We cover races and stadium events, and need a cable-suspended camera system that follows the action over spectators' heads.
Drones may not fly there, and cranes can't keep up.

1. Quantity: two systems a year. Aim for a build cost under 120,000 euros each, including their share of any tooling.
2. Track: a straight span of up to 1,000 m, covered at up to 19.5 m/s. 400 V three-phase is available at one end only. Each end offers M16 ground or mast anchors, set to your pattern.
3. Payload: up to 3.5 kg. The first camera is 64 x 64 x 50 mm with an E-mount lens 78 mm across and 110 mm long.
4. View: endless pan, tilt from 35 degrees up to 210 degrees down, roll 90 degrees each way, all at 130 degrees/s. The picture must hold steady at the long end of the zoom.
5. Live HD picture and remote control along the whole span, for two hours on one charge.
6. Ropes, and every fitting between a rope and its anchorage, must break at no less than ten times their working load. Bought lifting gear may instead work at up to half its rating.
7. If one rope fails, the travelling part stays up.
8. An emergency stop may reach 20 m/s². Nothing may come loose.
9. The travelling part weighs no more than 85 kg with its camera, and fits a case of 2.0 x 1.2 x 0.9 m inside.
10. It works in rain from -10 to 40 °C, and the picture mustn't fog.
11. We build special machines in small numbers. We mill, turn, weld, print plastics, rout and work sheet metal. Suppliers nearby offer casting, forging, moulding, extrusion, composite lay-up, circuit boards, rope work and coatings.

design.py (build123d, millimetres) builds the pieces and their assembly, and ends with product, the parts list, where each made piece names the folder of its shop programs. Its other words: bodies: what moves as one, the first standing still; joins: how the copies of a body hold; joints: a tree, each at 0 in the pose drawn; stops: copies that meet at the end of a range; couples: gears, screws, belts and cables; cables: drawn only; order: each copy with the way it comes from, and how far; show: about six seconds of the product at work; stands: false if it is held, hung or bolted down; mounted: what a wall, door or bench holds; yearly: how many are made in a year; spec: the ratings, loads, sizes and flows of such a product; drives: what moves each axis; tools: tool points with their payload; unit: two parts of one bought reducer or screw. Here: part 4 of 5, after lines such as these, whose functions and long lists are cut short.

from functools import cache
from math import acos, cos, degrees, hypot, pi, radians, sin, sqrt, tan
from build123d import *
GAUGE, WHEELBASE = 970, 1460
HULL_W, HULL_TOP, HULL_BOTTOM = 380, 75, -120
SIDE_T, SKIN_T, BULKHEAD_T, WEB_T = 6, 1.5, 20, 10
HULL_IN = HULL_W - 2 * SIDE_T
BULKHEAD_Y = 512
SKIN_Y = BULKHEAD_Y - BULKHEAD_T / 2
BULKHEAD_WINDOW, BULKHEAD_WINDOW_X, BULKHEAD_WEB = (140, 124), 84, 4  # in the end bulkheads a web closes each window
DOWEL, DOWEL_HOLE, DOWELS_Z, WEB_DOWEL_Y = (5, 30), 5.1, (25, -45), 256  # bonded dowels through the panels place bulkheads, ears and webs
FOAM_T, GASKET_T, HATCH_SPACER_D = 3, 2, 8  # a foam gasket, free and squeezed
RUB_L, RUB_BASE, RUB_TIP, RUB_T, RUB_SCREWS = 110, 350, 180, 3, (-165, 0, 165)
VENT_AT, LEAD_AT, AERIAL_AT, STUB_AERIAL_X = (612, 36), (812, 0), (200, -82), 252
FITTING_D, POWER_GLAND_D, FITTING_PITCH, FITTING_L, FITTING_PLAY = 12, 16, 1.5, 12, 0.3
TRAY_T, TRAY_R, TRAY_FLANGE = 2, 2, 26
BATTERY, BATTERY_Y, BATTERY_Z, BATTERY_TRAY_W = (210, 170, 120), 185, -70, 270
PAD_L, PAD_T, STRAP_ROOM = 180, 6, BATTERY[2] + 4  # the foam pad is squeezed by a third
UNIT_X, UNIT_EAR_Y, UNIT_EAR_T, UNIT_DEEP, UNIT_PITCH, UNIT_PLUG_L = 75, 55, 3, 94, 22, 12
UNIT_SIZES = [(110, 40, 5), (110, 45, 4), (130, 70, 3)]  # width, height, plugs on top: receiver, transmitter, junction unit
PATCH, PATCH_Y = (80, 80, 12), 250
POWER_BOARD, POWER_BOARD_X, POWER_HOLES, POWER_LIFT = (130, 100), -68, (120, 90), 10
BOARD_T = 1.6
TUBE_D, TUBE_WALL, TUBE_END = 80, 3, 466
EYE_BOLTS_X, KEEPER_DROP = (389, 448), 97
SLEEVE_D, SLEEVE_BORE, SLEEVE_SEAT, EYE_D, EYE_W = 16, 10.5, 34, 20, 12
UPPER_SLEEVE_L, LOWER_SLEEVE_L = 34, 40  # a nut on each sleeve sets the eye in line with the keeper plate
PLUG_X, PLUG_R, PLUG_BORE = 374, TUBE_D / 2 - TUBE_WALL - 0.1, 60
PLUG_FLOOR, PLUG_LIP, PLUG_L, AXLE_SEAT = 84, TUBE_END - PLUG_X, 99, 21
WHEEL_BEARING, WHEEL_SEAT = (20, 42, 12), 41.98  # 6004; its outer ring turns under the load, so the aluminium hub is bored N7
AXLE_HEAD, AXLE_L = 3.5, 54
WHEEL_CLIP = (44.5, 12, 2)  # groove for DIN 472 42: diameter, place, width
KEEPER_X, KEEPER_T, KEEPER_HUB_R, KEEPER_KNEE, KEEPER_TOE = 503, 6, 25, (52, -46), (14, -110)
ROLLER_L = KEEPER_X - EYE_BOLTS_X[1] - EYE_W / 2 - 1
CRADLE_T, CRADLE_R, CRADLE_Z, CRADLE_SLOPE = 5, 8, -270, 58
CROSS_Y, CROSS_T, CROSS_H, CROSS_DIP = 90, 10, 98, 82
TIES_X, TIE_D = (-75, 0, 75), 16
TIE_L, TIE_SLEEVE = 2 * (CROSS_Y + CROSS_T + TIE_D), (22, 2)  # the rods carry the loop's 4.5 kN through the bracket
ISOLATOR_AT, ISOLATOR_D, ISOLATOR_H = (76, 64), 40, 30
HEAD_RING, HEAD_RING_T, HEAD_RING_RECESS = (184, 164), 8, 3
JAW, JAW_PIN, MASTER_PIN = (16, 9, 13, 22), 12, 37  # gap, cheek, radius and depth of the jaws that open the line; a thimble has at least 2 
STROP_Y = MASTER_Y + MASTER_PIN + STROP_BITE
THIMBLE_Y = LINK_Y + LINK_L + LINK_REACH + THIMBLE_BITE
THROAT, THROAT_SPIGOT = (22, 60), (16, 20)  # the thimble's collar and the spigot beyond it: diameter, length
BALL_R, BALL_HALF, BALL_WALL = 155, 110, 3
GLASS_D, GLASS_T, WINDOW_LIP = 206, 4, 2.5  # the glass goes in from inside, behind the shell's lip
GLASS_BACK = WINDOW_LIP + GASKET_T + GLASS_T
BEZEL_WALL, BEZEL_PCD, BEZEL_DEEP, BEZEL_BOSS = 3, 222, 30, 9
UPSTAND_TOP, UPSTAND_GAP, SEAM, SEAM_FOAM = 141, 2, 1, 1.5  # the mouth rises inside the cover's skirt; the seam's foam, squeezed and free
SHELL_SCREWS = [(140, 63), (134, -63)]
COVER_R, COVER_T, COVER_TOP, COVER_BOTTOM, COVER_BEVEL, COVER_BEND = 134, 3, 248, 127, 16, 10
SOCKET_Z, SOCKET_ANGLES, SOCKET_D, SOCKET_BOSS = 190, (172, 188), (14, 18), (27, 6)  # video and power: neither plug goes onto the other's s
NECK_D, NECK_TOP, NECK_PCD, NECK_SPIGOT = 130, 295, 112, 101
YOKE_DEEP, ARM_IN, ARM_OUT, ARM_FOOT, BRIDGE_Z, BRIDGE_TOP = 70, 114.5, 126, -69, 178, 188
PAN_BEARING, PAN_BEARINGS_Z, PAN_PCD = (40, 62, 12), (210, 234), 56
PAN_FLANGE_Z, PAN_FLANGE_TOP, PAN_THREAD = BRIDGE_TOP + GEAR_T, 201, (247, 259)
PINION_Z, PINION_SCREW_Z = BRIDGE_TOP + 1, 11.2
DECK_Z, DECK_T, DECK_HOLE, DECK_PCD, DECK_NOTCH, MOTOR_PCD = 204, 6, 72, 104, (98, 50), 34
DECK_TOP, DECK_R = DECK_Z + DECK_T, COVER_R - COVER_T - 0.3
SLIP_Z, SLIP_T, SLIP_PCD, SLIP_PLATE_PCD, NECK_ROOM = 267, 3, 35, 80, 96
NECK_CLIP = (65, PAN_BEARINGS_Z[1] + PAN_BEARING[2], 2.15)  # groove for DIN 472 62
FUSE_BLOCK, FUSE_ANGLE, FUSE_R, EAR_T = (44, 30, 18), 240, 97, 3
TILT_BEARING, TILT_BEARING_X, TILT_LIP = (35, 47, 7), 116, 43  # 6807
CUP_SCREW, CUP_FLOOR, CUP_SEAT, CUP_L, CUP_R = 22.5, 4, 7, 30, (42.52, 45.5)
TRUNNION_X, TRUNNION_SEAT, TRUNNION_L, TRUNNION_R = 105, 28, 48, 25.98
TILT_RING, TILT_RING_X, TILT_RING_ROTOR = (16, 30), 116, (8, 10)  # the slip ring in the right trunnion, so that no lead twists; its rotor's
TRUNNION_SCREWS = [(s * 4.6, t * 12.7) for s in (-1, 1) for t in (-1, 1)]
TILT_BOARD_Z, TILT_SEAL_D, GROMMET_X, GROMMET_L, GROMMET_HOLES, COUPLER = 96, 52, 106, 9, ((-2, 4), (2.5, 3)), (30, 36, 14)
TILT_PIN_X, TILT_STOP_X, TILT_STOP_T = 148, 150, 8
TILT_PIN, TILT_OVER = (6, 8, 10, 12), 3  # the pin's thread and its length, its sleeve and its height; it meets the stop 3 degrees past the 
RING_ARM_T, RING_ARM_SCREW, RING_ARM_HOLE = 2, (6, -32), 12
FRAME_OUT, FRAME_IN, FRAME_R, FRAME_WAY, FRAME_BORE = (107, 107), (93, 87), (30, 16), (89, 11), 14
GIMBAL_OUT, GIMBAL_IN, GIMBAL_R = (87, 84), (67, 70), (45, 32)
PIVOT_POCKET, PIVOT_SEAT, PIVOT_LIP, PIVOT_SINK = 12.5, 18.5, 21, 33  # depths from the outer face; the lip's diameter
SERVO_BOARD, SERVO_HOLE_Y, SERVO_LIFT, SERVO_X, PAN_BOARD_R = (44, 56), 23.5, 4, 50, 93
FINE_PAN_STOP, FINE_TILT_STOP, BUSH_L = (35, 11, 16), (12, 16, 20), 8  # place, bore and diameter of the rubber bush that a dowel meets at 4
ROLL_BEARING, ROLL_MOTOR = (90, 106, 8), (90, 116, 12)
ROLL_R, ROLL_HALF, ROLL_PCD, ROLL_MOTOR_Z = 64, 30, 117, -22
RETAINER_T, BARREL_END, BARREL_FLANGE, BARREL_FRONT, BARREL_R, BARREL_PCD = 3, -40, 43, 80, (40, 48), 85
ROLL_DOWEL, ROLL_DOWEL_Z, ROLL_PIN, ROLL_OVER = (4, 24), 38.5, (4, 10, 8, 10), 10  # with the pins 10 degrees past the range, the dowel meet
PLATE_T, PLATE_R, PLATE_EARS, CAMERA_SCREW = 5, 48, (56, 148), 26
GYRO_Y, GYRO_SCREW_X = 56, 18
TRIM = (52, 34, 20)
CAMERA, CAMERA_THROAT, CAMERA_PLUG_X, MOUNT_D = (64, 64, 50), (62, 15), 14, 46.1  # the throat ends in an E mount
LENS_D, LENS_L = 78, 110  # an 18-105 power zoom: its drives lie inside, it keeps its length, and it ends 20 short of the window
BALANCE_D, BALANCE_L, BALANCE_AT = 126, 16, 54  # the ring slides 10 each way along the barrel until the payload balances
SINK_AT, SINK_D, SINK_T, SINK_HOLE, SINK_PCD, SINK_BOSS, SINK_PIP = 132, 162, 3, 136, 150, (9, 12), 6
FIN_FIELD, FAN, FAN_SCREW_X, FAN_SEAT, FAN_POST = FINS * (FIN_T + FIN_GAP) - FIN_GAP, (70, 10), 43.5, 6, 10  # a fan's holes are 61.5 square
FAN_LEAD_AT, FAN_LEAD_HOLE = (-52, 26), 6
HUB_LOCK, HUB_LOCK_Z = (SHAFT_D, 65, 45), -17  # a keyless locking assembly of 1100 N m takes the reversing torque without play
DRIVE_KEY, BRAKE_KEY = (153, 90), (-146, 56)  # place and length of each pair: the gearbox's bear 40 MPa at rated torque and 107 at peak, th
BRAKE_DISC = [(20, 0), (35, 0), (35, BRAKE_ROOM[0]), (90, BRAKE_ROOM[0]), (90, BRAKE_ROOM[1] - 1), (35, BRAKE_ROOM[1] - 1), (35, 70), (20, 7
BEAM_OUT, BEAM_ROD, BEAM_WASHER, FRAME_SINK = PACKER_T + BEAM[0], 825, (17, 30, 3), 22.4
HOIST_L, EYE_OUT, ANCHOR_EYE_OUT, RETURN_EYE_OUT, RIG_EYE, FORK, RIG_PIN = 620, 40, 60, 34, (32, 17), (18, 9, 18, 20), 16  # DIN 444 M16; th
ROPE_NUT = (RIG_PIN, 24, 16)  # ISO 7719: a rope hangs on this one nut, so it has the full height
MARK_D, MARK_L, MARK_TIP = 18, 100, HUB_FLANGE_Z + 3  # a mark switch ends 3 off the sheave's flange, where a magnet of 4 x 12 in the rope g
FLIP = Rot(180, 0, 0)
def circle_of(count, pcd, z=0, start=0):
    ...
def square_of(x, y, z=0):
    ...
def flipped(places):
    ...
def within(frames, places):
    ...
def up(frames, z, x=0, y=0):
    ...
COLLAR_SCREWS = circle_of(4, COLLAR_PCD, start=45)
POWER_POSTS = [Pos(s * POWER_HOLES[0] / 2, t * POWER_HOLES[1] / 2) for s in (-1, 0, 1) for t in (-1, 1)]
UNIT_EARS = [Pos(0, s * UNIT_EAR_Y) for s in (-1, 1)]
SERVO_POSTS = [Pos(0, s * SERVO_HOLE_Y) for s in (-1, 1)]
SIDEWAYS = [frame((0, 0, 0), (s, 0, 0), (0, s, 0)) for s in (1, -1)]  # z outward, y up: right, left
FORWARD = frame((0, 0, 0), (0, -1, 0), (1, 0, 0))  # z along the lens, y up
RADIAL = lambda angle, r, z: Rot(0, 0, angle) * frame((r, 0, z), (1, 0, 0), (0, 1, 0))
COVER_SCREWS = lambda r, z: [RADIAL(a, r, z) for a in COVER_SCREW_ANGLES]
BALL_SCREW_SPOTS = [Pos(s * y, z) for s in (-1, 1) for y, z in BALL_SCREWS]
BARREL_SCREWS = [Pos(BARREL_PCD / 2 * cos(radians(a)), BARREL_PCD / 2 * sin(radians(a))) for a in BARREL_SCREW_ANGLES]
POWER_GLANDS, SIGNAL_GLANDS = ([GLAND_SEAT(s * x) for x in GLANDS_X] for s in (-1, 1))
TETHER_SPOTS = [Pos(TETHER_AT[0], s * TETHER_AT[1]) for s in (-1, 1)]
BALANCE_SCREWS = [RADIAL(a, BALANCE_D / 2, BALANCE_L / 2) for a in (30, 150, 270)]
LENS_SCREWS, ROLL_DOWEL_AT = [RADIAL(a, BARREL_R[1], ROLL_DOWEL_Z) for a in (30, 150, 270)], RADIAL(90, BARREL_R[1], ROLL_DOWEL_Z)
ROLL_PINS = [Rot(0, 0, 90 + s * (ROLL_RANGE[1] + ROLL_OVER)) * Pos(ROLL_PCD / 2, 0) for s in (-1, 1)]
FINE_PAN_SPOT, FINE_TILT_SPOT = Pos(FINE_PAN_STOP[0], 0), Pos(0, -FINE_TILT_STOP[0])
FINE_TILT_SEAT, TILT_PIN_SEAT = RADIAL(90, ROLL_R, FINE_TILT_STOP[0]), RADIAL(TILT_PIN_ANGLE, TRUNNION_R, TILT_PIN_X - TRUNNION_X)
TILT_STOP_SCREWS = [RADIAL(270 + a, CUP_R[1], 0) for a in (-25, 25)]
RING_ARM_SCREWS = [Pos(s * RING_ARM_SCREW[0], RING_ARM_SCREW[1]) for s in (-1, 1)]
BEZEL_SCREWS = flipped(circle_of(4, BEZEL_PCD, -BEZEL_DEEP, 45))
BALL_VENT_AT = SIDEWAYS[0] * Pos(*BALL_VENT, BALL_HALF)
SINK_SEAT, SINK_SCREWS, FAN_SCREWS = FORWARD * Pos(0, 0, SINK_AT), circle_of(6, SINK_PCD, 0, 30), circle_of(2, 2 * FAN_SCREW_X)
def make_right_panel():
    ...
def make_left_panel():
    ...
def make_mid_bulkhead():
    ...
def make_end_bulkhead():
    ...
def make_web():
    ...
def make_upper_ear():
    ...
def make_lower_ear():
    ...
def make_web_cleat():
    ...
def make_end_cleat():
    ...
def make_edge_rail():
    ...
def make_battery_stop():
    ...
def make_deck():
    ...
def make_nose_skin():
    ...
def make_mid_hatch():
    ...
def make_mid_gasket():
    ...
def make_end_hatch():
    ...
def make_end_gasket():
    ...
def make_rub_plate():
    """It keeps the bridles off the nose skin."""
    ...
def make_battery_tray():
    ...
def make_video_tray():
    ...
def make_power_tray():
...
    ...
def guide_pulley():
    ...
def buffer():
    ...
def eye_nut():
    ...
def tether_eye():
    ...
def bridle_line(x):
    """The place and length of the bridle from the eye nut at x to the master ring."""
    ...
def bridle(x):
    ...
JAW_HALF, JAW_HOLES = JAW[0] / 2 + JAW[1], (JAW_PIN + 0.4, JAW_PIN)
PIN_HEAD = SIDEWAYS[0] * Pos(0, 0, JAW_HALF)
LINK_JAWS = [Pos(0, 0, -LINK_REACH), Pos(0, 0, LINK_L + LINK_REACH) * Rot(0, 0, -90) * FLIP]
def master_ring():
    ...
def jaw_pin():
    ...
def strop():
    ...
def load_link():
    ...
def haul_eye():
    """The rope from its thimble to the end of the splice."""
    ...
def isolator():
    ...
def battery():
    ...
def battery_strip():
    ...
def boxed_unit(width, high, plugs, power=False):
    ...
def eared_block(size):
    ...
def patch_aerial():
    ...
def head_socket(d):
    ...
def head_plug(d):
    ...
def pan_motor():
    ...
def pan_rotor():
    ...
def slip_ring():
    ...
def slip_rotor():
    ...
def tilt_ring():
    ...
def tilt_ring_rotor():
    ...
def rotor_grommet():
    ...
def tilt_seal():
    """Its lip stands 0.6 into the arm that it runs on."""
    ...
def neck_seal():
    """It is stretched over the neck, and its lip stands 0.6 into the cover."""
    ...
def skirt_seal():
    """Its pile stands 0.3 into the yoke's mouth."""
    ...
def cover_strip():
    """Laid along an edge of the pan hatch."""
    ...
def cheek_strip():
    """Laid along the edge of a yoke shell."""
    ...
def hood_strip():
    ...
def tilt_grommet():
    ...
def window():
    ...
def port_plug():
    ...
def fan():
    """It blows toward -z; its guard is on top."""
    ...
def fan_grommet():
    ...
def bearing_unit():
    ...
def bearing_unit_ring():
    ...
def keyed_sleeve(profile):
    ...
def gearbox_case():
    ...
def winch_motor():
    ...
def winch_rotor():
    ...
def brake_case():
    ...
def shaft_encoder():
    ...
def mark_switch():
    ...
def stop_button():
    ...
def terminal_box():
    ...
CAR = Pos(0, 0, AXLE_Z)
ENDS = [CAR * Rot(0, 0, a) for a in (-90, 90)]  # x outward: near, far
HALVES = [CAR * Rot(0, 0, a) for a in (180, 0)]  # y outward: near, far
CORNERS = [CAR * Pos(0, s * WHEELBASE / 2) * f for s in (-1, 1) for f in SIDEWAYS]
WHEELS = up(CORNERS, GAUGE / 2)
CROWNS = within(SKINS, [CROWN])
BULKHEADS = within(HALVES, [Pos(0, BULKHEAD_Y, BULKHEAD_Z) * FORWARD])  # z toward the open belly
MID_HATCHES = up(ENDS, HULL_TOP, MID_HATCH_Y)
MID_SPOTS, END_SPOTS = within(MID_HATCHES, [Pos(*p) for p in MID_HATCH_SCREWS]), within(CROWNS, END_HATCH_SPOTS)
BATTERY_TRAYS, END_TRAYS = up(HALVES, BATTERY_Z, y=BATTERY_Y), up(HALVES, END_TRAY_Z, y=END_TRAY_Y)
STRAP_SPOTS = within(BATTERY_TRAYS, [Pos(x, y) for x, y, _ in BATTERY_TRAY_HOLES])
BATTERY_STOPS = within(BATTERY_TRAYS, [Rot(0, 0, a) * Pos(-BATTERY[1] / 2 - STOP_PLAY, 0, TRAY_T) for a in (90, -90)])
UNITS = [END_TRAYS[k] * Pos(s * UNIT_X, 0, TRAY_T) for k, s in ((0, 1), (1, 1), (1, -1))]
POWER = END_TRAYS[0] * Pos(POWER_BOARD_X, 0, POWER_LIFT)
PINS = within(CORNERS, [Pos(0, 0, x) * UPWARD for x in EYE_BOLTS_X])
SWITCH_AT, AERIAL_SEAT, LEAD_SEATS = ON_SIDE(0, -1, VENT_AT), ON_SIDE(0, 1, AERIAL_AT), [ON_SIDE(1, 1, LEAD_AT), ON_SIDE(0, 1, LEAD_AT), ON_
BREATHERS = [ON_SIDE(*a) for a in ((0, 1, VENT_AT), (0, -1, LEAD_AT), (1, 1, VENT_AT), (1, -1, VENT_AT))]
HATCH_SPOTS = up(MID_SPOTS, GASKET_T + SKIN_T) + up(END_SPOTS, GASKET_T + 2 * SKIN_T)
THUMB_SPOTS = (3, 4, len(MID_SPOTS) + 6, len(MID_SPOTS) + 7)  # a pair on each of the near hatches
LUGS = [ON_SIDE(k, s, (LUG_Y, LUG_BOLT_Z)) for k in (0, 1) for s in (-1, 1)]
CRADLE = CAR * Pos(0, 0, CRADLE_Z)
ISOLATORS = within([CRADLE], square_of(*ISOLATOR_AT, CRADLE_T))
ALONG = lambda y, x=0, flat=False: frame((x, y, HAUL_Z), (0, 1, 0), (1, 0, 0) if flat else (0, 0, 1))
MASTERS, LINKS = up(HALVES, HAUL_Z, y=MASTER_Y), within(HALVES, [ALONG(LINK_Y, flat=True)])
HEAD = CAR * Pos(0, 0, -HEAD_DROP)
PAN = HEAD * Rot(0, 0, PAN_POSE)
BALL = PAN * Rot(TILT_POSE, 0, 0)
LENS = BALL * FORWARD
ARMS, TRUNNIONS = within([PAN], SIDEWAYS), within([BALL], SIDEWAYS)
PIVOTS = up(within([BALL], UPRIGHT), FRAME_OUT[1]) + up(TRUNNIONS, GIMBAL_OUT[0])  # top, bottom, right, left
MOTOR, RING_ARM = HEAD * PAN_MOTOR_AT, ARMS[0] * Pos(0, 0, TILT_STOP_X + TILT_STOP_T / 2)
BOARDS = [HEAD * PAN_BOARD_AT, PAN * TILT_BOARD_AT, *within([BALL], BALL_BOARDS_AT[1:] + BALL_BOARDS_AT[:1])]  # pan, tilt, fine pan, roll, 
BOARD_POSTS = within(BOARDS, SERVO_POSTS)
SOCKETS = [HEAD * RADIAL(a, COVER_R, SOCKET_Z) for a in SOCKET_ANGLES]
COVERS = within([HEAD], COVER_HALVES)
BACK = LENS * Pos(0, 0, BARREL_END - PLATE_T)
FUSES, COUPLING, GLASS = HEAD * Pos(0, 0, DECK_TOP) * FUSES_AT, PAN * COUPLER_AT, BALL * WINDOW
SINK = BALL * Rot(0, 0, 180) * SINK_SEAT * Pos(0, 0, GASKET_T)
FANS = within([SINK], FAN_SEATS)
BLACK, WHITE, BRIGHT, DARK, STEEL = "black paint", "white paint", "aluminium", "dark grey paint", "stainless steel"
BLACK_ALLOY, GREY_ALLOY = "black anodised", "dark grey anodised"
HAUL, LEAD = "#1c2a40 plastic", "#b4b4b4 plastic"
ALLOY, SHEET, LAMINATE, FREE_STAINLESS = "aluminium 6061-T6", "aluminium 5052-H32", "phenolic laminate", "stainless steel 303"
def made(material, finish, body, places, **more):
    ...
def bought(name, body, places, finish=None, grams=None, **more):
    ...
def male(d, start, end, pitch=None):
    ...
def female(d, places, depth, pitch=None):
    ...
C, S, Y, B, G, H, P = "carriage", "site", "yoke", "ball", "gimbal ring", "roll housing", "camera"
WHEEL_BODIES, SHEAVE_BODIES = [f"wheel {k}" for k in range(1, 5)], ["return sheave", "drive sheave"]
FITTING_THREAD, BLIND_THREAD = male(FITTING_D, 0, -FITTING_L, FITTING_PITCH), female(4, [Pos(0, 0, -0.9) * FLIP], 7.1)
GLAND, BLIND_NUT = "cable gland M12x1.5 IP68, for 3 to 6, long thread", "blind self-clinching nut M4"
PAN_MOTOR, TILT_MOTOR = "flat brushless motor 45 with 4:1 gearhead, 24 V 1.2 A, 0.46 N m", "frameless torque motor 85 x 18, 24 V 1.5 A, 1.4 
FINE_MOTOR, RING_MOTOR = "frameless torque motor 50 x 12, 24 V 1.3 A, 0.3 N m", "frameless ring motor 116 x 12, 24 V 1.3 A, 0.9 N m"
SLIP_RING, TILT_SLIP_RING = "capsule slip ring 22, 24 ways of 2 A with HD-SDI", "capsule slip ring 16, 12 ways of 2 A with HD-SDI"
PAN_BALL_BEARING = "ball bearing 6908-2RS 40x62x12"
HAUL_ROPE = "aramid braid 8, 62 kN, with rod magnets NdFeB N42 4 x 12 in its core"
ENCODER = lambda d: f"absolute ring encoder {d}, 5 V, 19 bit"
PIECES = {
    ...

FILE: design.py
    "Mid hatch": made(SHEET, BLACK, C, up(MID_HATCHES, GASKET_T)),
    "End gasket": made("foam", "black rubber", C, CROWNS),
    "End hatch": made(SHEET, BLACK, C, CROWNS),
    "Hatch spacer": bought("aluminium spacer 4.3 x 8 x 2", C, MID_SPOTS + up(END_SPOTS, SKIN_T), BRIGHT, 0.2),
    "Hatch screw": bought("ISO7380 M4x10", C, [p for k, p in enumerate(HATCH_SPOTS) if k not in THUMB_SPOTS]),
    "Thumb screw": bought("knurled thumb screw DIN 464 M4x10 A2", C, [HATCH_SPOTS[k] for k in THUMB_SPOTS], STEEL, 8, threads=male(4, 0, -10)),
    "Rub plate": made(SHEET, "grey anodised", C, up(ENDS, HULL_BOTTOM - RUB_T, SKIN_Y)),
    "Rub screw": bought("ISO7380 M5x16", C, flipped(within(ENDS, [Pos(BULKHEAD_Y, y, HULL_BOTTOM - RUB_T) for y in RUB_SCREWS]))),
    "Battery tray": made(SHEET, BLACK, C, BATTERY_TRAYS),
    "Battery stop": made(SHEET, BLACK, C, BATTERY_STOPS),
    "Battery strip": bought("self-adhesive foam strip 12 x 3, bevelled", C, up(BATTERY_STOPS, 6), "black rubber", 1, material="foam"),
    "Strap nut": bought("CLINCH M5", C, flipped(STRAP_SPOTS)),
    # The belly is open between the end bulkheads, so each pack has a sealed case of its own
    "Battery": bought("LiFePO4 battery 25.6 V 20 Ah IP65, with protection circuit, thermistor and keyed plug", C, up(BATTERY_TRAYS, TRAY_T), "black plastic", 5500),
    "Battery strap": made(SHEET, BLACK, C, up(BATTERY_TRAYS, TRAY_T)),
    "Battery pad": made("foam", "black rubber", C, up(BATTERY_TRAYS, TRAY_T + STRAP_ROOM - PAD_T)),
    "Strap screw": bought("ISO4762 M5x8", C, up(STRAP_SPOTS, 2 * TRAY_T)),
    "Power tray": made(SHEET, BLACK, C, END_TRAYS[:1]),
    "Video tray": made(SHEET, BLACK, C, END_TRAYS[1:]),
    "Unit nut": bought("CLINCH M4", C, flipped(within(up(UNITS, -TRAY_T), UNIT_EARS))),
    "Power standoff": bought("STANDOFF M3x10", C, within(up([POWER], -POWER_LIFT), POWER_POSTS)),
    "Power board": made("FR4", "green", C, [POWER]),
    "Power board screw": bought("ISO7380 M3x6", C, within(up([POWER], BOARD_T), POWER_POSTS)),
    "Control receiver": bought("control radio receiver 12 V 6 W with stop channel and load cell inputs", C, UNITS[:1], DARK, 900),
    "Video transmitter": bought("HD video transmitter 12 V 20 W, two aerials", C, UNITS[1:2], DARK, 1200),
    "Junction unit": bought("camera junction unit 18 to 33 V 15 A", C, UNITS[2:], DARK, 2400),
    "Unit screw": bought("ISO4762 M4x8", C, within(up(UNITS, UNIT_EAR_T), UNIT_EARS)),
    "Main switch": bought("latching push switch IP67, 30 V 2 A, M12x1.5", C, [SWITCH_AT], STEEL, 15, threads=FITTING_THREAD),
    "Breather": bought("breather vent M12x1.5", C, BREATHERS, "black plastic", 4, threads=FITTING_THREAD),
    "Lead gland": bought(GLAND, C, LEAD_SEATS, "black plastic", 5, threads=FITTING_THREAD),
    "Aerial": bought("whip aerial 450 MHz, M12x1.5 foot", C, [AERIAL_SEAT], "black plastic", 30, threads=FITTING_THREAD),
    "Fitting nut": bought("gland lock nut M12x1.5", C, flipped(up(within(BULKHEADS, SIGNAL_GLANDS), -BULKHEAD_WEB) + up([SWITCH_AT, *BREATHERS, *LEAD_SEATS, AERIAL_SEAT], -SIDE_T)), "nickel", 2,
                          threads=female(FITTING_D, [FLIP], 3, FITTING_PITCH)),
    "Video aerial": bought("patch aerial 2.3 GHz IP67, self-adhesive", C, [CAR * Pos(0, PATCH_Y, BATTERY_Z)], "black plastic", 70),
    "Stub aerial": bought("stub aerial 2.3 GHz IP67, with a foot for a tube of 80", C, flipped([CAR * Pos(-STUB_AERIAL_X, WHEELBASE / 2, -TUBE_D / 2)]), "black plastic", 40),

    "Cross tube": made(ALLOY, BRIGHT, C, [CAR * Pos(0, s * WHEELBASE / 2) * SIDEWAYS[0] for s in (-1, 1)]),
    "Tube collar": made(ALLOY, BLACK_ALLOY, C, up(CORNERS, HULL_W / 2)),
    "Collar screw": bought("ISO4762 M5x16", C, flipped(within(up(CORNERS, HULL_IN / 2), COLLAR_SCREWS))),
    "Axle plug": made(ALLOY, BRIGHT, C, up(CORNERS, PLUG_X)),
    "Stub axle": made(FREE_STAINLESS, STEEL, C, up(CORNERS, PLUG_X + PLUG_FLOOR - AXLE_HEAD)),
    "Upper sleeve": made(ALLOY, BRIGHT, C, up(PINS, SLEEVE_SEAT)),
    "Lower sleeve": made(ALLOY, BRIGHT, C, flipped(up(PINS, -SLEEVE_SEAT))),
    "Eye bolt": bought("eye bolt DIN 444 LB M10x180 A2", C, up(PINS, -KEEPER_DROP), STEEL, 110, threads=male(10, 12, 180)),
    "Setting nut": bought("ISO4032 M10", C, flipped(up(PINS, -SLEEVE_SEAT - LOWER_SLEEVE_L))),
    "Eye bolt nut": bought("ISO7040 M10", C, up(PINS, SLEEVE_SEAT + UPPER_SLEEVE_L)),
    "Wheel": made("aluminium 7075-T6", BRIGHT, WHEEL_BODIES, WHEELS),
    "Tyre": made("TPU", "#dcdcd6 plastic", WHEEL_BODIES, WHEELS),
    "Wheel bearing outer": bought("BEARING 6004", WHEEL_BODIES, within(WHEELS, [Pos(0, 0, -WHEEL_BEARING[2]), Location()])),
    "Wheel bearing inner": bought("BEARING 6004", C, within(WHEELS, [Pos(0, 0, -WHEEL_BEARING[2]), Location()])),
    "Wheel circlip": bought("retaining clip DIN 472 42x1.75", WHEEL_BODIES, up(WHEELS, WHEEL_CLIP[1]), "blackened steel", 6, material="spring steel", flexible=True),
    "Axle spacer": made(ALLOY, BRIGHT, C, up(WHEELS, WHEEL_BEARING[2])),
    "Keeper plate": made(ALLOY, BRIGHT, C, up(CORNERS, KEEPER_X)),
    "Axle cap": made(ALLOY, BLACK_ALLOY, C, up(CORNERS, KEEPER_X + KEEPER_T)),
    "Axle screw": bought("ISO7380 M8x20", C, up(CORNERS, KEEPER_X + KEEPER_T + 4)),
    "Keeper roller": made("acetal (POM)", "black plastic", C, up(CORNERS, KEEPER_X - ROLLER_L - 0.5, y=-KEEPER_DROP)),
    "Keeper pin": bought("shoulder screw ISO 7379 10x120 M8", C, flipped(up(CORNERS, KEEPER_X - 120, y=-KEEPER_DROP)), STEEL, 88, threads=male(8, -120, -133)),
    "Keeper nut": bought("ISO4032 M8", C, up(CORNERS, KEEPER_X + KEEPER_T, y=-KEEPER_DROP)),

    "Cradle": made(SHEET, "grey anodised", C, [CRADLE]),
    "Cross plate": made(SHEET, "grey anodised", C, [CRADLE * Pos(0, s * (CROSS_Y + CROSS_T / 2)) * FORWARD for s in (-1, 1)]),
    "Lug bolt": bought("ISO4762 M10x30", C, up(LUGS, CRADLE_T)),
    "Lug washer": bought("ISO7089 M10", C, flipped(up(LUGS, -SIDE_T))),
    "Lug nut": bought("ISO7040 M10", C, flipped(up(LUGS, -SIDE_T - 2))),
    "Isolator": bought("rubber-metal mount 40 x 30, 900 N, 200 N/mm, M8", C, ISOLATORS, "black plastic", 85, threads=female(8, [FLIP, Pos(0, 0, ISOLATOR_H)], 10)),
    "Isolator foot screw": bought("ISO7380 M8x14", C, flipped(up(ISOLATORS, -CRADLE_T))),
    "Isolator top screw": bought("ISO7380 M8x16", C, up(ISOLATORS, ISOLATOR_H + HEAD_RING_T)),
    "Head ring": made(ALLOY, BRIGHT, C, up([HEAD], NECK_TOP)),
    "Head screw": bought("ISO4762 M8x20", C, within([HEAD], circle_of(6, NECK_PCD, NECK_TOP + HEAD_RING_T))),
    "Tether eye": bought("eye bolt DIN 580 M6 A4", C, within(up([HEAD], NECK_TOP + HEAD_RING_T), TETHER_SPOTS), STEEL, 50, threads=male(6, 0, -13)),
    "Tether nut": bought("ISO4035 M6", C, flipped(within(up([HEAD], NECK_TOP), TETHER_SPOTS))),
    "Tie sleeve": made(ALLOY, GREY_ALLOY, C, [CAR * ALONG(0, x) for x in TIES_X]),
    "Tie rod": bought(f"ROD M{TIE_D}x{TIE_L}", C, [CAR * ALONG(TIE_L / 2, x) for x in TIES_X]),
    "Eye nut": bought("eye nut DIN 582 M16 A4", C, within(HALVES, [ALONG(CROSS_Y + CROSS_T, x, flat=x != 0) for x in TIES_X]), STEEL, 240, threads=female(TIE_D, [FLIP], 14)),
    "Bridle": bought("Dyneema rope 6, spliced eyes, 38 kN", C, within(HALVES, [bridle_line(x)[0] for x in TIES_X[::2]]), "#77787a plastic", 45),
    "Safety bridle": bought("wire rope sling 6, swaged eyes, 22 kN", C, within(HALVES, [bridle_line(0)[0]]), "#505254 paint", 180),
    "Master ring": bought("wide bow shackle 10 x 38, jaw 16, 50 kN", C, MASTERS, STEEL, 150, threads=female(JAW_PIN, [Pos(0, MASTER_PIN) * SIDEWAYS[1] * Pos(0, 0, JAW_HALF)], JAW[1])),
    "Strop": bought("Dyneema strop 10, 95 kN, eyes spliced in stainless tube thimbles 14, plaited chafe sleeve", C, within(HALVES, [ALONG(STROP_Y)]), "#1c2a36 plastic", 220),
    "Load link": bought("jaw and jaw swivel load link 20 kN, jaws 16, 10 V", C, LINKS, STEEL, 750, threads=female(JAW_PIN, within(LINK_JAWS, up(SIDEWAYS[1:], JAW_HALF)), JAW[1])),
    "Jaw pin": bought("shackle screw pin M12 x 34", C, within(up(MASTERS, 0, y=MASTER_PIN) + within(LINKS, LINK_JAWS), [PIN_HEAD]), STEEL, 40, threads=male(JAW_PIN, JAW[1] - 2 * JAW_HALF, -2 * JAW_HALF)),
    "Haul eye": bought(f"{HAUL_ROPE}: locked eye splice in a stainless tube thimble 12 with throat collar", C, within(HALVES, [ALONG(THIMBLE_Y, flat=True)]), HAUL, 190),
    "Striker": made(ALLOY, BRIGHT, C, within(HALVES, [ALONG(THIMBLE_Y + THROAT[1])])),

    "Neck": made(ALLOY, GREY_ALLOY, C, [HEAD]),
    "Pan deck": made(ALLOY, BRIGHT, C, up([HEAD], DECK_Z)),
    "Deck screw": bought("ISO7380 M5x16", C, flipped(within([HEAD], circle_of(4, DECK_PCD, DECK_Z, 45)))),
    "Pan cover": made("PA12", "#2c2c2e paint", C, COVERS[:1]),
    "Pan hatch": made("PA12", "#2c2c2e paint", C, COVERS[1:]),
    "Cover strip": bought("self-adhesive foam strip 3 x 1.5", C, [COVERS[1] * Pos(0, SEAM / 2 - SEAM_FOAM), COVERS[0] * Pos(0, -SEAM / 2)], "black rubber", 0.2, material="foam"),
    "Cover screw": bought("ISO7380 M3x8", C, within(COVERS, COVER_SCREWS(COVER_R, DECK_Z + DECK_T / 2))),
    "Video socket": bought("coaxial socket 75 ohm, 3 GHz, IP67, M14x1", C, SOCKETS[:1], STEEL, 18, threads=male(SOCKET_D[0], 0, -14, 1)),
    "Video nut": bought("lock nut M14x1", C, flipped(up(SOCKETS[:1], -SOCKET_BOSS[1])), "nickel", 3, threads=female(SOCKET_D[0], [FLIP], 3, 1)),
    "Head socket": bought("keyed circular socket IP67, 33 V, two contacts of 15 A and two for the bus, M18x1", C, SOCKETS[1:], STEEL, 25, threads=male(SOCKET_D[1], 0, -14, 1)),
    "Socket nut": bought("lock nut M18x1", C, flipped(up(SOCKETS[1:], -SOCKET_BOSS[1])), "nickel", 4, threads=female(SOCKET_D[1], [FLIP], 3, 1)),
    "Neck seal": bought("V-ring seal VA 130 NBR", C, up([HEAD], COVER_TOP), "black rubber", 25, material="rubber NBR"),
    "Skirt seal": bought("self-adhesive pile seal strip 6 x 2.3", C, up(COVERS, UPSTAND_TOP - 9), "grey plastic", 2, material="felt"),
    "Fuse block": bought("fused distribution block 32 V, mini blades 3 A, 3 A and 7.5 A, keyed plugs", C, [FUSES], "black plastic", 40),
    "Coupler": bought("twin connector block 32 V: keyed socket 4 x 8.5 A, HD-BNC 75 ohm", Y, [COUPLING], "black plastic", 20),
    "Block screw": bought("ISO7380 M3x8", [C, Y], within(up([FUSES, COUPLING], EAR_T), SERVO_POSTS)),
    "Video plug": bought("coaxial bayonet plug 75 ohm, 3 GHz, IP67, with boot", C, SOCKETS[:1], "#b8b070 paint", 50),
    "Head plug": bought("keyed circular bayonet plug IP67, 33 V, two contacts of 15 A and two for the bus, with boot", C, SOCKETS[1:], "#b8b070 paint", 70),
    "Pan motor": bought(PAN_MOTOR, C, up([MOTOR], DECK_TOP), BLACK, 170, threads=female(3, flipped(circle_of(3, MOTOR_PCD, 0, 90)), 8)),
    "Pan rotor": bought(PAN_MOTOR, "pan rotor", up([MOTOR], DECK_TOP), "steel", 70),
    "Pan motor screw": bought("ISO7380 M3x12", C, flipped(within([MOTOR], circle_of(3, MOTOR_PCD, DECK_Z, 90)))),
    "Pan pinion": made(FREE_STAINLESS, STEEL, "pan rotor", up([MOTOR], PINION_Z)),
    "Pinion screw": bought("ISO4026 M3x4", "pan rotor", [MOTOR * RADIAL(0, 6.5, PINION_Z + PINION_SCREW_Z)]),
    "Pan gear": made("aluminium 7075-T6", GREY_ALLOY, Y, up([PAN], BRIDGE_TOP)),
    "Pan shaft": made(FREE_STAINLESS, STEEL, Y, [PAN], threads=male(40, *PAN_THREAD, 1.5)),
    "Pan shaft screw": bought("ISO7380 M5x22", Y, within([PAN], circle_of(4, PAN_PCD, PAN_FLANGE_TOP, 45))),
    "Pan bearing outer": bought(PAN_BALL_BEARING, C, [HEAD * Pos(0, 0, z) for z in PAN_BEARINGS_Z], "steel", 68),
    "Pan bearing inner": bought(PAN_BALL_BEARING, Y, [HEAD * Pos(0, 0, z) for z in PAN_BEARINGS_Z], "steel", 44),
    "Pan spacer": made(ALLOY, BRIGHT, C, up([HEAD], PAN_BEARINGS_Z[0] + PAN_BEARING[2])),
    "Inner spacer": made(ALLOY, BRIGHT, Y, up([HEAD], PAN_BEARINGS_Z[0] + PAN_BEARING[2])),
    "Pan circlip": bought("retaining clip DIN 472 62x2", C, up([HEAD], NECK_CLIP[1]), "blackened steel", 11, material="spring steel", flexible=True),
    "Pan nut": made("brass C360", "brass", Y, up([PAN], NECK_CLIP[1]), threads=female(40, [Pos(0, 0, 12)], 9, 1.5)),
    "Pan encoder": bought(ENCODER(68), C, up([HEAD], PAN_THREAD[1]), "green plastic", 25),
    "Pan encoder disc": bought(ENCODER(68), Y, up([PAN], PAN_THREAD[1]), "steel", 15),
    "Slip plate": made(ALLOY, BRIGHT, C, up([HEAD], SLIP_Z)),
    "Slip plate screw": bought("ISO7380 M3x8", C, within([HEAD], circle_of(3, SLIP_PLATE_PCD, SLIP_Z + SLIP_T))),
    "Slip ring": bought(SLIP_RING, C, up([HEAD], SLIP_Z + SLIP_T), "black plastic", 45),
    "Slip ring rotor": bought(SLIP_RING, Y, up([PAN], SLIP_Z + SLIP_T), "brass", 20),
    "Rotor bush": bought("rubber bush 10 x 26 x 8, NBR", Y, up([PAN], SLIP_Z + SLIP_T - 49), "black rubber", 4, material="rubber NBR"),
    "Slip ring screw": bought("ISO7380 M3x6", C, within([HEAD], circle_of(3, SLIP_PCD, SLIP_Z + SLIP_T + 3))),

    "Yoke": made(ALLOY, BRIGHT, Y, [PAN]),
    "Front yoke shell": made("PA12", WHITE, Y, [PAN]),
    "Rear yoke shell": made("PA12", WHITE, Y, [PAN * Rot(0, 0, 180)]),
    "Cheek strip": bought("self-adhesive foam strip 2.5 x 1.5", Y, [PAN, PAN * Pos(0, SEAM_FOAM - SEAM) * Rot(0, 0, 180)], "white rubber", 0.3, material="foam"),
    "Hood strip": bought("self-adhesive foam strip 2.5 x 1.5", Y, [PAN], "white rubber", 0.3, material="foam"),
    "Shell screw": bought("ISO4762 M4x12", Y, within([PAN, PAN * Rot(0, 0, 180)], [FORWARD * Pos(s * x, z, YOKE_DEEP / 2 + 4) for x, z in SHELL_SCREWS for s in (-1, 1)]), "blackened steel"),
    "Purge plug": bought("desiccant breather 14", Y, within([PAN], PORT_SEATS), "black plastic", 5),
    "Cheek screw": bought("TAPPING 2.9x6.5", Y, within([PAN], CHEEK_SEATS), STEEL),
    "Motor cup": made(ALLOY, BRIGHT, Y, up(ARMS, ARM_OUT)),
    "Cup screw": bought("ISO7380 M4x12", Y, within(ARMS, square_of(CUP_SCREW, CUP_SCREW, ARM_OUT + CUP_FLOOR))),
    "Tilt bearing outer": bought("ball bearing 6807-2RS 35x47x7", Y, up(ARMS, TILT_BEARING_X), "steel", 18),
    "Tilt bearing inner": bought("ball bearing 6807-2RS 35x47x7", B, up(ARMS, TILT_BEARING_X), "steel", 11),
    "Tilt seal": bought("axial shaft seal RB 35x52x4.5 NBR", B, up(TRUNNIONS, BALL_HALF), "black rubber", 8, material="rubber NBR"),
    "Tilt grommet": bought("split sealing grommet for a hole of 14, cables of 4 and 3, NBR", B, up(TRUNNIONS[:1], GROMMET_X), "black rubber", 2, material="rubber NBR"),
    "Tilt stator": bought(TILT_MOTOR, Y, up(ARMS[1:], ARM_OUT + CUP_SEAT), "copper", 260),
    "Tilt rotor": bought(TILT_MOTOR, B, up(TRUNNIONS[1:], ARM_OUT + CUP_SEAT), "steel", 110),
    "Tilt encoder": bought(ENCODER(85), Y, up(ARMS[:1], ARM_OUT + CUP_SEAT), "green plastic", 40),
    "Tilt encoder disc": bought(ENCODER(85), B, up(TRUNNIONS[:1], ARM_OUT + CUP_SEAT), "steel", 25),
    "Trunnion": made("aluminium 7075-T6", BRIGHT, B, up(TRUNNIONS, TRUNNION_X)),
    "Trunnion screw": bought("ISO4762 M4x35", B, within(TRUNNIONS, [Pos(x, y, TRUNNION_X + TRUNNION_SEAT) for x, y in TRUNNION_SCREWS])),
    "Tilt stop pin": bought("stop pin 10 x 12 with urethane sleeve, M6", B, [TRUNNIONS[0] * Pos(0, 0, TRUNNION_X) * TILT_PIN_SEAT], "#c8a860 plastic", 6, threads=male(TILT_PIN[0], 0, -TILT_PIN[1])),
    "Tilt stop": made(ALLOY, BRIGHT, Y, up(ARMS[:1], TILT_STOP_X)),
    "Tilt stop screw": bought("ISO7380 M4x10", Y, within(up(ARMS[:1], TILT_STOP_X), TILT_STOP_SCREWS)),
    "Tilt slip ring": bought(TILT_SLIP_RING, B, up(TRUNNIONS[:1], TILT_RING_X), "black plastic", 14),
    "Tilt ring rotor": bought(TILT_SLIP_RING, Y, up(ARMS[:1], TILT_RING_X), "brass", 8),
    "Slip ring arm": made(SHEET, BRIGHT, Y, [RING_ARM]),
    "Rotor grommet": bought("grommet 8 for a hole of 12 in sheet of 2, NBR", Y, [RING_ARM], "black rubber", 0.6, material="rubber NBR"),
    "Ring arm screw": bought("ISO7380 M3x8", Y, within(up([RING_ARM], RING_ARM_T), RING_ARM_SCREWS)),
    "Tilt frame": made(ALLOY, BLACK_ALLOY, B, [BALL]),
    "Front ball shell": made("PA12", WHITE, B, [BALL], inside=BLACK),
    "Rear ball shell": made("PA12", WHITE, B, [BALL * Rot(0, 0, 180)], inside=BLACK),
    "Ball gasket": made("foam", "white rubber", B, within(up([LENS], -GASKET_T / 2), [Location(), Rot(0, 0, 180)])),
    "Ball screw": bought("ISO10642 M3x10", B, within(up(TRUNNIONS, BALL_HALF), BALL_SCREW_SPOTS)),
    "Ball vent": bought("self-adhesive membrane vent 13, IP67", B, flipped([BALL * Rot(0, 0, 180) * BALL_VENT_AT * Pos(0, 0, -BALL_WALL)]), "white plastic", 0.1),
    "Sink gasket": made("foam", "black rubber", B, up([SINK], -GASKET_T)),
    "Heat sink": made(ALLOY, BRIGHT, B, [SINK]),
    "Sink screw": bought("TAPPING 2.9x13", B, within(up([SINK], SINK_T), SINK_SCREWS), STEEL),
    "Fan": bought("guarded fan 70 x 10, 12 V 1.2 W, IP68", B, FANS, "black plastic", 35),
    "Fan screw": bought("ISO4762 M3x12", B, within(up(FANS, FAN_SEAT), FAN_SCREWS)),
    "Fan grommet": bought("sealing grommet for a hole of 6, cable of 3, NBR", B, [SINK * Pos(*FAN_LEAD_AT, SINK_T)], "black rubber", 0.3, material="rubber NBR"),
    "Window gasket": made("foam", "black rubber", B, up([GLASS], -WINDOW_LIP - FOAM_T)),
    "Window": bought("optical window 206 x 4, coated", B, up([GLASS], -GLASS_BACK), "#101216 glass", 330, material="glass"),
    "Window bezel": made("PA12", BLACK, B, [GLASS]),
    "Bezel screw": bought("TAPPING 2.9x9.5", B, within([GLASS], up(BEZEL_SCREWS, BEZEL_WALL)), STEEL),
    "Servo board": made("FR4", "green", [C, Y, B, B, B], up(BOARDS[:5], SERVO_LIFT)),
    "Control board": made("FR4", "green", B, up(BOARDS[5:], SERVO_LIFT)),
    "Board spacer": bought("nylon spacer 3.2 x 6 x 4", [C, Y, B, B, B, B], BOARD_POSTS, "white plastic", 0.2),
    "Board screw": bought("ISO7380 M3x10", [C, Y, B, B, B, B], up(BOARD_POSTS, SERVO_LIFT + BOARD_T)),

    "Gimbal ring": made(ALLOY, BLACK_ALLOY, G, [BALL]),

    "Fine pan dowel": bought("ISO2338 5x30", B, flipped([BALL * FINE_PAN_SPOT * Pos(0, 0, FRAME_OUT[1])])),
    "Fine pan bush": bought("rubber bush 11 x 16 x 8, NBR", G, [BALL * FINE_PAN_SPOT * Pos(0, 0, GIMBAL_OUT[1] - BUSH_L)], "black rubber", 1, material="rubber NBR"),
    "Fine tilt dowel": bought("ISO2338 5x26", G, flipped([BALL * FINE_TILT_SPOT * Pos(0, 0, GIMBAL_OUT[1])])),
    "Fine tilt bush": bought("rubber bush 16 x 20 x 8, NBR", H, up([LENS * FINE_TILT_SEAT], -BUSH_L), "black rubber", 1, material="rubber NBR"),
    "Pivot pin": made(FREE_STAINLESS, STEEL, [G, H], up(PIVOTS, -PIVOT_SINK)),
    "Pivot bearing outer": bought("BEARING 6802", [B, G], up(PIVOTS, -PIVOT_SEAT)),
    "Pivot bearing inner": bought("BEARING 6802", [G, H], up(PIVOTS, -PIVOT_SEAT)),
    "Fine stator": bought(FINE_MOTOR, [B, G], up(PIVOTS[::2], -PIVOT_POCKET), "copper", 70),
    "Fine rotor": bought(FINE_MOTOR, [G, H], up(PIVOTS[::2], -PIVOT_POCKET + 0.5), "steel", 30),
    "Fine encoder": bought(ENCODER(50), [B, G], up(PIVOTS[1::2], -PIVOT_POCKET), "green plastic", 20),
    "Fine encoder disc": bought(ENCODER(50), [G, H], up(PIVOTS[1::2], -PIVOT_POCKET + 0.5), "steel", 12),
    "Roll housing": made(ALLOY, BLACK_ALLOY, H, [LENS]),
    "Roll retainer": made(ALLOY, BLACK_ALLOY, H, up([LENS], ROLL_HALF)),
    "Retainer screw": bought("ISO7380 M3x8", H, within([LENS], circle_of(6, ROLL_PCD, ROLL_HALF + RETAINER_T))),
    "Roll stop pin": bought("stop pin 8 x 10 with urethane sleeve, M4", H, within(up([LENS], ROLL_HALF + RETAINER_T), ROLL_PINS), "#c8a860 plastic", 3, threads=male(ROLL_PIN[0], 0, -ROLL_PIN[1])),
    "Roll dowel": bought("ISO2338 4x24", P, up([LENS * ROLL_DOWEL_AT], BARREL_R[0] - BARREL_R[1])),
    "Roll bearing outer": bought("crossed roller bearing RA9008 90x106x8", H, up([LENS], ROLL_HALF - ROLL_BEARING[2]), "steel", 70),
    "Roll bearing inner": bought("crossed roller bearing RA9008 90x106x8", P, up([LENS], ROLL_HALF - ROLL_BEARING[2]), "steel", 50),
    "Roll stator": bought(RING_MOTOR, H, up([LENS], ROLL_MOTOR_Z), "copper", 190),
    "Roll rotor": bought(RING_MOTOR, P, up([LENS], ROLL_MOTOR_Z), "steel", 140),
    "Roll encoder": bought(ENCODER(116), H, up([LENS], -ROLL_HALF), "green plastic", 35),
    "Roll encoder disc": bought(ENCODER(116), P, up([LENS], -ROLL_HALF), "steel", 30),
    "Roll barrel": made(ALLOY, BLACK_ALLOY, P, [LENS]),
    "Roll sleeve": made(ALLOY, BRIGHT, P, up([LENS], ROLL_MOTOR_Z + ROLL_MOTOR[2])),
    "Camera plate": made(ALLOY, BLACK_ALLOY, P, [BACK]),
    "Plate screw": bought("ISO7380 M3x10", P, flipped(within([BACK], BARREL_SCREWS))),
    "Camera": bought("box camera 12 V 14 W, E mount, HD-SDI, worked over RS-485", P, [BACK], "black plastic", 400, threads=female(3, square_of(CAMERA_SCREW, CAMERA_SCREW), 8)),
    "Camera screw": bought("ISO7380 M3x10", P, within([BACK], square_of(CAMERA_SCREW, CAMERA_SCREW, PLATE_T))),
    "Lens": bought("power zoom lens 18-105 f/4, 78 x 110, E mount, 2 W through the mount's contacts", P, up([BACK], CAMERA_THROAT[1]), "black plastic", 430),
    "Lens screw": bought("ISO4026 M4x8", P, within([LENS], up(LENS_SCREWS, LENS_D / 2 + 8 - BARREL_R[1]))),  # they hold the lens by its barrel, so that the mount carries no weight
    "Balance ring": made("steel C45", "blackened steel", P, up([LENS], BALANCE_AT)),
    "Balance screw": bought("ISO4026 M4x12", P, within(up([LENS], BALANCE_AT), up(BALANCE_SCREWS, (ROLL_BEARING[0] - BALANCE_D) / 2 + 12))),
    "Gyro unit": bought("three-axis fibre-optic gyro 5 V 3 W", P, up([BACK], 0, y=GYRO_Y), "#b89840 paint", 280, threads=female(4, [Pos(s * GYRO_SCREW_X, 0) for s in (-1, 1)], 9)),
    "Trim weight": made("brass C360", "brass", P, up([BACK], -TRIM[2], y=-GYRO_Y)),
    "Gyro screw": bought("ISO7380 M4x12", P, within([BACK], square_of(GYRO_SCREW_X, GYRO_Y, PLATE_T))),
}


def placed(name, piece):
    return [place * piece for place in PIECES[name][2]]


if __name__ == "__main__":
    assembly = Compound(children=[
        *placed("Return cheek", make_return_cheek()),  # Return cheek
        *placed("Station cheek", make_station_cheek()),  # Station cheek
        *placed("Station plate", make_station_plate()),  # Station plate
        *placed("Station screw", cap_screw(10, 40)),  # Station screw
        *placed("Frame screw", sunk_screw(10, 40)),  # Frame screw
        *placed("Spreader", make_spreader()),  # Spreader
        *placed("Winch frame", make_winch_frame()),  # Winch frame
        *placed("Anchor plate", make_anchor_plate()),  # Anchor plate
        *placed("Sheave guard", make_sheave_guard()),  # Sheave guard
        *placed("Guard screw", cap_screw(6, 12)),  # Guard screw
        *placed("Earth washer", ring(6.4, 12, 1.6)),  # Earth washer
        *placed("Earth screw", cap_screw(6, 12)),  # Earth screw
        *placed("Buffer screw", cap_screw(8, 110)),  # Buffer screw
        *placed("Buffer", buffer()),  # Buffer
        *placed("Rope guide", rope_guide()),  # Rope guide
        *placed("Upper pulley", guide_pulley()),  # Upper pulley
        *placed("Lower pulley", guide_pulley()),  # Lower pulley
        *placed("Measuring head", rope_guide(encoder=True)),  # Measuring head
        *placed("Pinch wheel", guide_pulley()),  # Pinch wheel
        *placed("Measuring wheel", guide_pulley()),  # Measuring wheel
        *placed("Mark switch", mark_switch()),  # Mark switch
        *placed("Switch nut", plain_nut(MARK_D, 24, 4)),  # Switch nut
        *placed("Stop button", stop_button()),  # Stop button
        *placed("Button nut", lock_nut(16)),  # Button nut
        *placed("Beam packer", make_beam_packer()),  # Beam packer
        *placed("Beam sleeve", make_beam_sleeve()),  # Beam sleeve
        *placed("Beam bolt", cap_screw(16, 180)),  # Beam bolt
        *placed("Rod bush", make_rod_bush()),  # Rod bush
        *placed("Beam rod", rod(16, BEAM_ROD)),  # Beam rod
        *placed("Beam washer", ring(*BEAM_WASHER)),  # Beam washer
        *placed("Beam nut", plain_nut(16, 24, 14.8)),  # Beam nut
        *placed("Guide rope", guide_rope()),  # Guide rope
        *placed("Rope washer", ring(17, 30, 3)),  # Rope washer
        *placed("Rope load cell", load_pin()),  # Rope load cell
        *placed("Rope eye", eye_bolt(16, 200, *RIG_EYE)),  # Rope eye
        *placed("Station eye", eye_bolt(16, 80, *RIG_EYE)),  # Station eye
        *placed("Backing nut", plain_nut(16, 24, 14.8)),  # Backing nut
        *placed("Chain hoist", chain_hoist()),  # Chain hoist
        *placed("Fork bolt", cap_screw(16, 60)),  # Fork bolt
        *placed("Fork nut", lock_nut(16)),  # Fork nut
        *placed("Rope saddle", make_rope_saddle()),  # Rope saddle
        *placed("Saddle washer", ring(6.4, 18, 1.6)),  # Saddle washer
        *placed("Saddle screw", cap_screw(6, 25)),  # Saddle screw
        *placed("Rope nut", plain_nut(*ROPE_NUT)),  # Rope nut
        *placed("Bearing unit", bearing_unit()),  # Bearing unit
        *placed("Bearing unit ring", bearing_unit_ring()),  # Bearing unit ring
        *placed("Ring screw", set_screw(8, 8, 4)),  # Ring screw
        *placed("Bearing unit washer", ring(15, 28, 2.5)),  # Bearing unit washer
        *placed("Bearing unit screw", cap_screw(14, 35)),  # Bearing unit screw
        *placed("Return shaft", make_return_shaft()),  # Return shaft
        *placed("Drive shaft", make_drive_shaft()),  # Drive shaft
        *placed("Hub lock", ring(*HUB_LOCK)),  # Hub lock
        *placed("Drive key", shaft_key(DRIVE_KEY[1])),  # Drive key
        *placed("Brake key", shaft_key(BRAKE_KEY[1])),  # Brake key
        *placed("Sheave hub", make_sheave_hub()),  # Sheave hub
        *placed("Sheave flange", make_sheave_flange()),  # Sheave flange
        *placed("Sheave core", make_sheave_core()),  # Sheave core
        *placed("Sheave lining", make_sheave_lining()),  # Sheave lining
        *placed("Hub screw", cap_screw(10, 35)),  # Hub screw
        *placed("Rim screw", cap_screw(6, 30)),  # Rim screw
        *placed("Rim nut", lock_nut(6)),  # Rim nut
        *placed("Gearbox case", gearbox_case()),  # Gearbox case
        *placed("Gearbox output", keyed_sleeve([(20, 0), (35, 0), (35, 57), (60, 57), (60, 97), (20, 97)])),  # Gearbox output
        *placed("Gearbox input", ring(38, 70, 88)),  # Gearbox input
        *placed("Gearbox screw", cap_screw(12, 35)),  # Gearbox screw
        *placed("Winch motor", winch_motor()),  # Winch motor
        *placed("Winch rotor", winch_rotor()),  # Winch rotor
        *placed("Winch motor screw", cap_screw(12, 35)),  # Winch motor screw
        *placed("Brake case", brake_case()),  # Brake case
        *placed("Brake disc", keyed_sleeve(BRAKE_DISC)),  # Brake disc
        *placed("Brake screw", cap_screw(12, 100)),  # Brake screw
        *placed("Shaft encoder", shaft_encoder()),  # Shaft encoder
        *placed("Shaft encoder hub", ring(20, 30, 38)),  # Shaft encoder hub
        *placed("Terminal box", terminal_box()),  # Terminal box
        *placed("Box screw", cap_screw(5, 12)),  # Box screw
        *placed("Right panel", make_right_panel()),  # Right panel
        *placed("Left panel", make_left_panel()),  # Left panel
        *placed("Hull dowel", dowel(*DOWEL)),  # Hull dowel
        *placed("Mid bulkhead", make_mid_bulkhead()),  # Mid bulkhead
        *placed("End bulkhead", make_end_bulkhead()),  # End bulkhead
        *placed("Power gland", power_gland()),  # Power gland
        *placed("Power gland nut", plain_nut(POWER_GLAND_D, 19, 3)),  # Power gland nut
        *placed("Signal gland", gland()),  # Signal gland
        *placed("Web", make_web()),  # Web
        *placed("Upper ear", make_upper_ear()),  # Upper ear
        *placed("Lower ear", make_lower_ear()),  # Lower ear
        *placed("Web cleat", make_web_cleat()),  # Web cleat
        *placed("End cleat", make_end_cleat()),  # End cleat
        *placed("Edge rail", make_edge_rail()),  # Edge rail
        *placed("Deck", make_deck()),  # Deck
        *placed("Nose skin", make_nose_skin()),  # Nose skin
        *placed("Deck nut", blind_nut()),  # Deck nut
        *placed("Skin nut", blind_nut()),  # Skin nut
        *placed("Mid gasket", make_mid_gasket()),  # Mid gasket
        *placed("Mid hatch", make_mid_hatch()),  # Mid hatch
        *placed("End gasket", make_end_gasket()),  # End gasket
        *placed("End hatch", make_end_hatch()),  # End hatch
        *placed("Hatch spacer", ring(4.3, HATCH_SPACER_D, GASKET_T)),  # Hatch spacer
        *placed("Hatch screw", button_screw(4, 10)),  # Hatch screw
        *placed("Thumb screw", thumb_screw()),  # Thumb screw
        *placed("Rub plate", make_rub_plate()),  # Rub plate
        *placed("Rub screw", button_screw(5, 16)),  # Rub screw
        *placed("Battery tray", make_battery_tray()),  # Battery tray
        *placed("Battery stop", make_battery_stop()),  # Battery stop
        *placed("Battery strip", battery_strip()),  # Battery strip
        *placed("Strap nut", clinch_nut(5)),  # Strap nut
        *placed("Battery", battery()),  # Battery
        *placed("Battery strap", make_battery_strap()),  # Battery strap
        *placed("Battery pad", make_battery_pad()),  # Battery pad
        *placed("Strap screw", cap_screw(5, 8)),  # Strap screw
        *placed("Power tray", make_power_tray()),  # Power tray
        *placed("Video tray", make_video_tray()),  # Video tray
        *placed("Unit nut", clinch_nut(4)),  # Unit nut
        *placed("Power standoff", ring(3, 4.2, POWER_LIFT)),  # Power standoff
        *placed("Power board", make_power_board()),  # Power board
        *placed("Power board screw", button_screw(3, 6)),  # Power board screw
        *placed("Control receiver", boxed_unit(*UNIT_SIZES[0])),  # Control receiver
        *placed("Video transmitter", boxed_unit(*UNIT_SIZES[1])),  # Video transmitter
        *placed("Junction unit", boxed_unit(*UNIT_SIZES[2], power=True)),  # Junction unit
        *placed("Unit screw", cap_screw(4, 8)),  # Unit screw
        *placed("Main switch", main_switch()),  # Main switch
        *placed("Breather", breather()),  # Breather
        *placed("Lead gland", gland()),  # Lead gland
        *placed("Aerial", aerial()),  # Aerial
        *placed("Fitting nut", plain_nut(FITTING_D, 15, 3)),  # Fitting nut
        *placed("Video aerial", patch_aerial()),  # Video aerial
        *placed("Stub aerial", stub_aerial()),  # Stub aerial
        *placed("Cross tube", make_cross_tube()),  # Cross tube
        *placed("Tube collar", make_tube_collar()),  # Tube collar
        *placed("Collar screw", cap_screw(5, 16)),  # Collar screw
        *placed("Axle plug", make_axle_plug()),  # Axle plug
        *placed("Stub axle", make_stub_axle()),  # Stub axle
        *placed("Upper sleeve", make_upper_sleeve()),  # Upper sleeve
        *placed("Lower sleeve", make_lower_sleeve()),  # Lower sleeve
        *placed("Eye bolt", eye_bolt(10, 180, EYE_D, EYE_W)),  # Eye bolt
        *placed("Setting nut", plain_nut(10, 16, 8.4)),  # Setting nut
        *placed("Eye bolt nut", lock_nut(10)),  # Eye bolt nut
        *placed("Wheel", make_wheel()),  # Wheel
        *placed("Tyre", make_tyre()),  # Tyre
        *placed("Wheel bearing outer", bearing_outer(WHEEL_BEARING)),  # Wheel bearing outer
        *placed("Wheel bearing inner", bearing_inner(WHEEL_BEARING)),  # Wheel bearing inner
        *placed("Wheel circlip", bore_clip(WHEEL_CLIP[0], 36.5, 1.75)),  # Wheel circlip
        *placed("Axle spacer", make_axle_spacer()),  # Axle spacer
        *placed("Keeper plate", make_keeper_plate()),  # Keeper plate
        *placed("Axle cap", make_axle_cap()),  # Axle cap
        *placed("Axle screw", button_screw(8, 20)),  # Axle screw
        *placed("Keeper roller", make_keeper_roller()),  # Keeper roller
        *placed("Keeper pin", shoulder_screw()),  # Keeper pin
        *placed("Keeper nut", plain_nut(8, 13, 6.8)),  # Keeper nut
        *placed("Cradle", make_cradle()),  # Cradle
        *placed("Cross plate", make_cross_plate()),  # Cross plate
        *placed("Lug bolt", cap_screw(10, 30)),  # Lug bolt
        *placed("Lug washer", ring(10.5, 20, 2)),  # Lug washer
        *placed("Lug nut", lock_nut(10)),  # Lug nut
        *placed("Isolator", isolator()),  # Isolator
        *placed("Isolator foot screw", button_screw(8, 14)),  # Isolator foot screw
        *placed("Isolator top screw", button_screw(8, 16)),  # Isolator top screw
        *placed("Head ring", make_head_ring()),  # Head ring
        *placed("Head screw", cap_screw(8, 20)),  # Head screw
        *placed("Tether eye", tether_eye()),  # Tether eye
        *placed("Tether nut", plain_nut(6, 10, 3)),  # Tether nut
        *placed("Tie sleeve", make_tie_sleeve()),  # Tie sleeve
        *placed("Tie rod", rod(TIE_D, TIE_L)),  # Tie rod
        *placed("Eye nut", eye_nut()),  # Eye nut
        *placed("Bridle", bridle(TIES_X[0])),  # Bridle
        *placed("Safety bridle", bridle(0)),  # Safety bridle
        *placed("Master ring", master_ring()),  # Master ring
        *placed("Strop", strop()),  # Strop
        *placed("Load link", load_link()),  # Load link
        *placed("Jaw pin", jaw_pin()),  # Jaw pin
        *placed("Haul eye", haul_eye()),  # Haul eye
        *placed("Striker", make_striker()),  # Striker
        *placed("Neck", make_neck()),  # Neck
        *placed("Pan deck", make_pan_deck()),  # Pan deck
        *placed("Deck screw", button_screw(5, 16)),  # Deck screw
        *placed("Pan cover", make_pan_cover()),  # Pan cover
        *placed("Pan hatch", make_pan_hatch()),  # Pan hatch
        *placed("Cover strip", cover_strip()),  # Cover strip
        *placed("Cover screw", button_screw(3, 8)),  # Cover screw
        *placed("Video socket", head_socket(SOCKET_D[0])),  # Video socket
        *placed("Video nut", plain_nut(SOCKET_D[0], 17, 3)),  # Video nut
        *placed("Head socket", head_socket(SOCKET_D[1])),  # Head socket
        *placed("Socket nut", plain_nut(SOCKET_D[1], 22, 3)),  # Socket nut
        *placed("Neck seal", neck_seal()),  # Neck seal
        *placed("Skirt seal", skirt_seal()),  # Skirt seal
        *placed("Fuse block", eared_block(FUSE_BLOCK)),  # Fuse block
        *placed("Coupler", eared_block(COUPLER)),  # Coupler
        *placed("Block screw", button_screw(3, 8)),  # Block screw
        *placed("Video plug", head_plug(SOCKET_D[0])),  # Video plug
        *placed("Head plug", head_plug(SOCKET_D[1])),  # Head plug
        *placed("Pan motor", pan_motor()),  # Pan motor
        *placed("Pan rotor", pan_rotor()),  # Pan rotor
        *placed("Pan motor screw", button_screw(3, 12)),  # Pan motor screw
        *placed("Pan pinion", make_pan_pinion()),  # Pan pinion
        *placed("Pinion screw", set_screw(3, 4, 1.5)),  # Pinion screw
        *placed("Pan gear", make_pan_gear()),  # Pan gear
        *placed("Pan shaft", make_pan_shaft()),  # Pan shaft
        *placed("Pan shaft screw", button_screw(5, 22)),  # Pan shaft screw
        *placed("Pan bearing outer", bearing_outer(PAN_BEARING)),  # Pan bearing outer
        *placed("Pan bearing inner", bearing_inner(PAN_BEARING)),  # Pan bearing inner
        *placed("Pan spacer", make_pan_spacer()),  # Pan spacer
        *placed("Inner spacer", make_inner_spacer()),  # Inner spacer
        *placed("Pan circlip", bore_clip(NECK_CLIP[0], 55, 2)),  # Pan circlip
        *placed("Pan nut", make_pan_nut()),  # Pan nut
        *placed("Pan encoder", ring(49, 68, 7)),  # Pan encoder
        *placed("Pan encoder disc", ring(36, 48, 7)),  # Pan encoder disc
        *placed("Slip plate", make_slip_plate()),  # Slip plate
        *placed("Slip plate screw", button_screw(3, 8)),  # Slip plate screw
        *placed("Slip ring", slip_ring()),  # Slip ring
        *placed("Slip ring rotor", slip_rotor()),  # Slip ring rotor
        *placed("Rotor bush", ring(9.6, 26.6, 8)),  # Rotor bush
        *placed("Slip ring screw", button_screw(3, 6)),  # Slip ring screw
        *placed("Yoke", make_yoke()),  # Yoke
        *placed("Front yoke shell", make_front_yoke_shell()),  # Front yoke shell
        *placed("Rear yoke shell", make_rear_yoke_shell()),  # Rear yoke shell
        *placed("Cheek strip", cheek_strip()),  # Cheek strip
        *placed("Hood strip", hood_strip()),  # Hood strip
        *placed("Shell screw", cap_screw(4, 12)),  # Shell screw
        *placed("Purge plug", port_plug()),  # Purge plug
        *placed("Cheek screw", tapping_screw(6.5)),  # Cheek screw
        *placed("Motor cup", make_motor_cup()),  # Motor cup
        *placed("Cup screw", button_screw(4, 12)),  # Cup screw
        *placed("Tilt bearing outer", bearing_outer(TILT_BEARING)),  # Tilt bearing outer
        *placed("Tilt bearing inner", bearing_inner(TILT_BEARING)),  # Tilt bearing inner
        *placed("Tilt seal", tilt_seal()),  # Tilt seal
        *placed("Tilt grommet", tilt_grommet()),  # Tilt grommet
        *placed("Tilt stop pin", stop_pin(*TILT_PIN)),  # Tilt stop pin
        *placed("Tilt stop", make_tilt_stop()),  # Tilt stop
        *placed("Tilt stop screw", button_screw(4, 10)),  # Tilt stop screw
        *placed("Tilt slip ring", tilt_ring()),  # Tilt slip ring
        *placed("Tilt ring rotor", tilt_ring_rotor()),  # Tilt ring rotor
        *placed("Slip ring arm", make_slip_ring_arm()),  # Slip ring arm
        *placed("Rotor grommet", rotor_grommet()),  # Rotor grommet
        *placed("Ring arm screw", button_screw(3, 8)),  # Ring arm screw
        *placed("Tilt stator", ring(66, 85, 18)),  # Tilt stator
        *placed("Tilt rotor", ring(52, 65, 18)),  # Tilt rotor
        *placed("Tilt encoder", ring(66, 85, 9)),  # Tilt encoder
        *placed("Tilt encoder disc", ring(52, 65, 9)),  # Tilt encoder disc
        *placed("Trunnion", make_trunnion()),  # Trunnion
        *placed("Trunnion screw", cap_screw(4, 35)),  # Trunnion screw
        *placed("Tilt frame", make_tilt_frame()),  # Tilt frame
        *placed("Front ball shell", make_front_ball_shell()),  # Front ball shell
        *placed("Rear ball shell", make_rear_ball_shell()),  # Rear ball shell
        *placed("Ball gasket", make_ball_gasket()),  # Ball gasket
        *placed("Ball screw", sunk_screw(3, 10)),  # Ball screw
        *placed("Window gasket", make_window_gasket()),  # Window gasket
        *placed("Window", window()),  # Window
        *placed("Window bezel", make_window_bezel()),  # Window bezel
        *placed("Bezel screw", tapping_screw(9.5)),  # Bezel screw
        *placed("Ball vent", turned([(0, 0), (6.5, 0), (6.5, 0.5), (0, 0.5)])),  # Ball vent
        *placed("Sink gasket", make_sink_gasket()),  # Sink gasket
        *placed("Heat sink", make_heat_sink()),  # Heat sink
        *placed("Sink screw", tapping_screw(13)),  # Sink screw
        *placed("Fan", fan()),  # Fan
        *placed("Fan screw", cap_screw(3, 12)),  # Fan screw
        *placed("Fan grommet", fan_grommet()),  # Fan grommet
        *placed("Servo board", make_servo_board()),  # Servo board
        *placed("Control board", make_control_board()),  # Control board
        *placed("Board spacer", ring(3.2, 6, SERVO_LIFT)),  # Board spacer
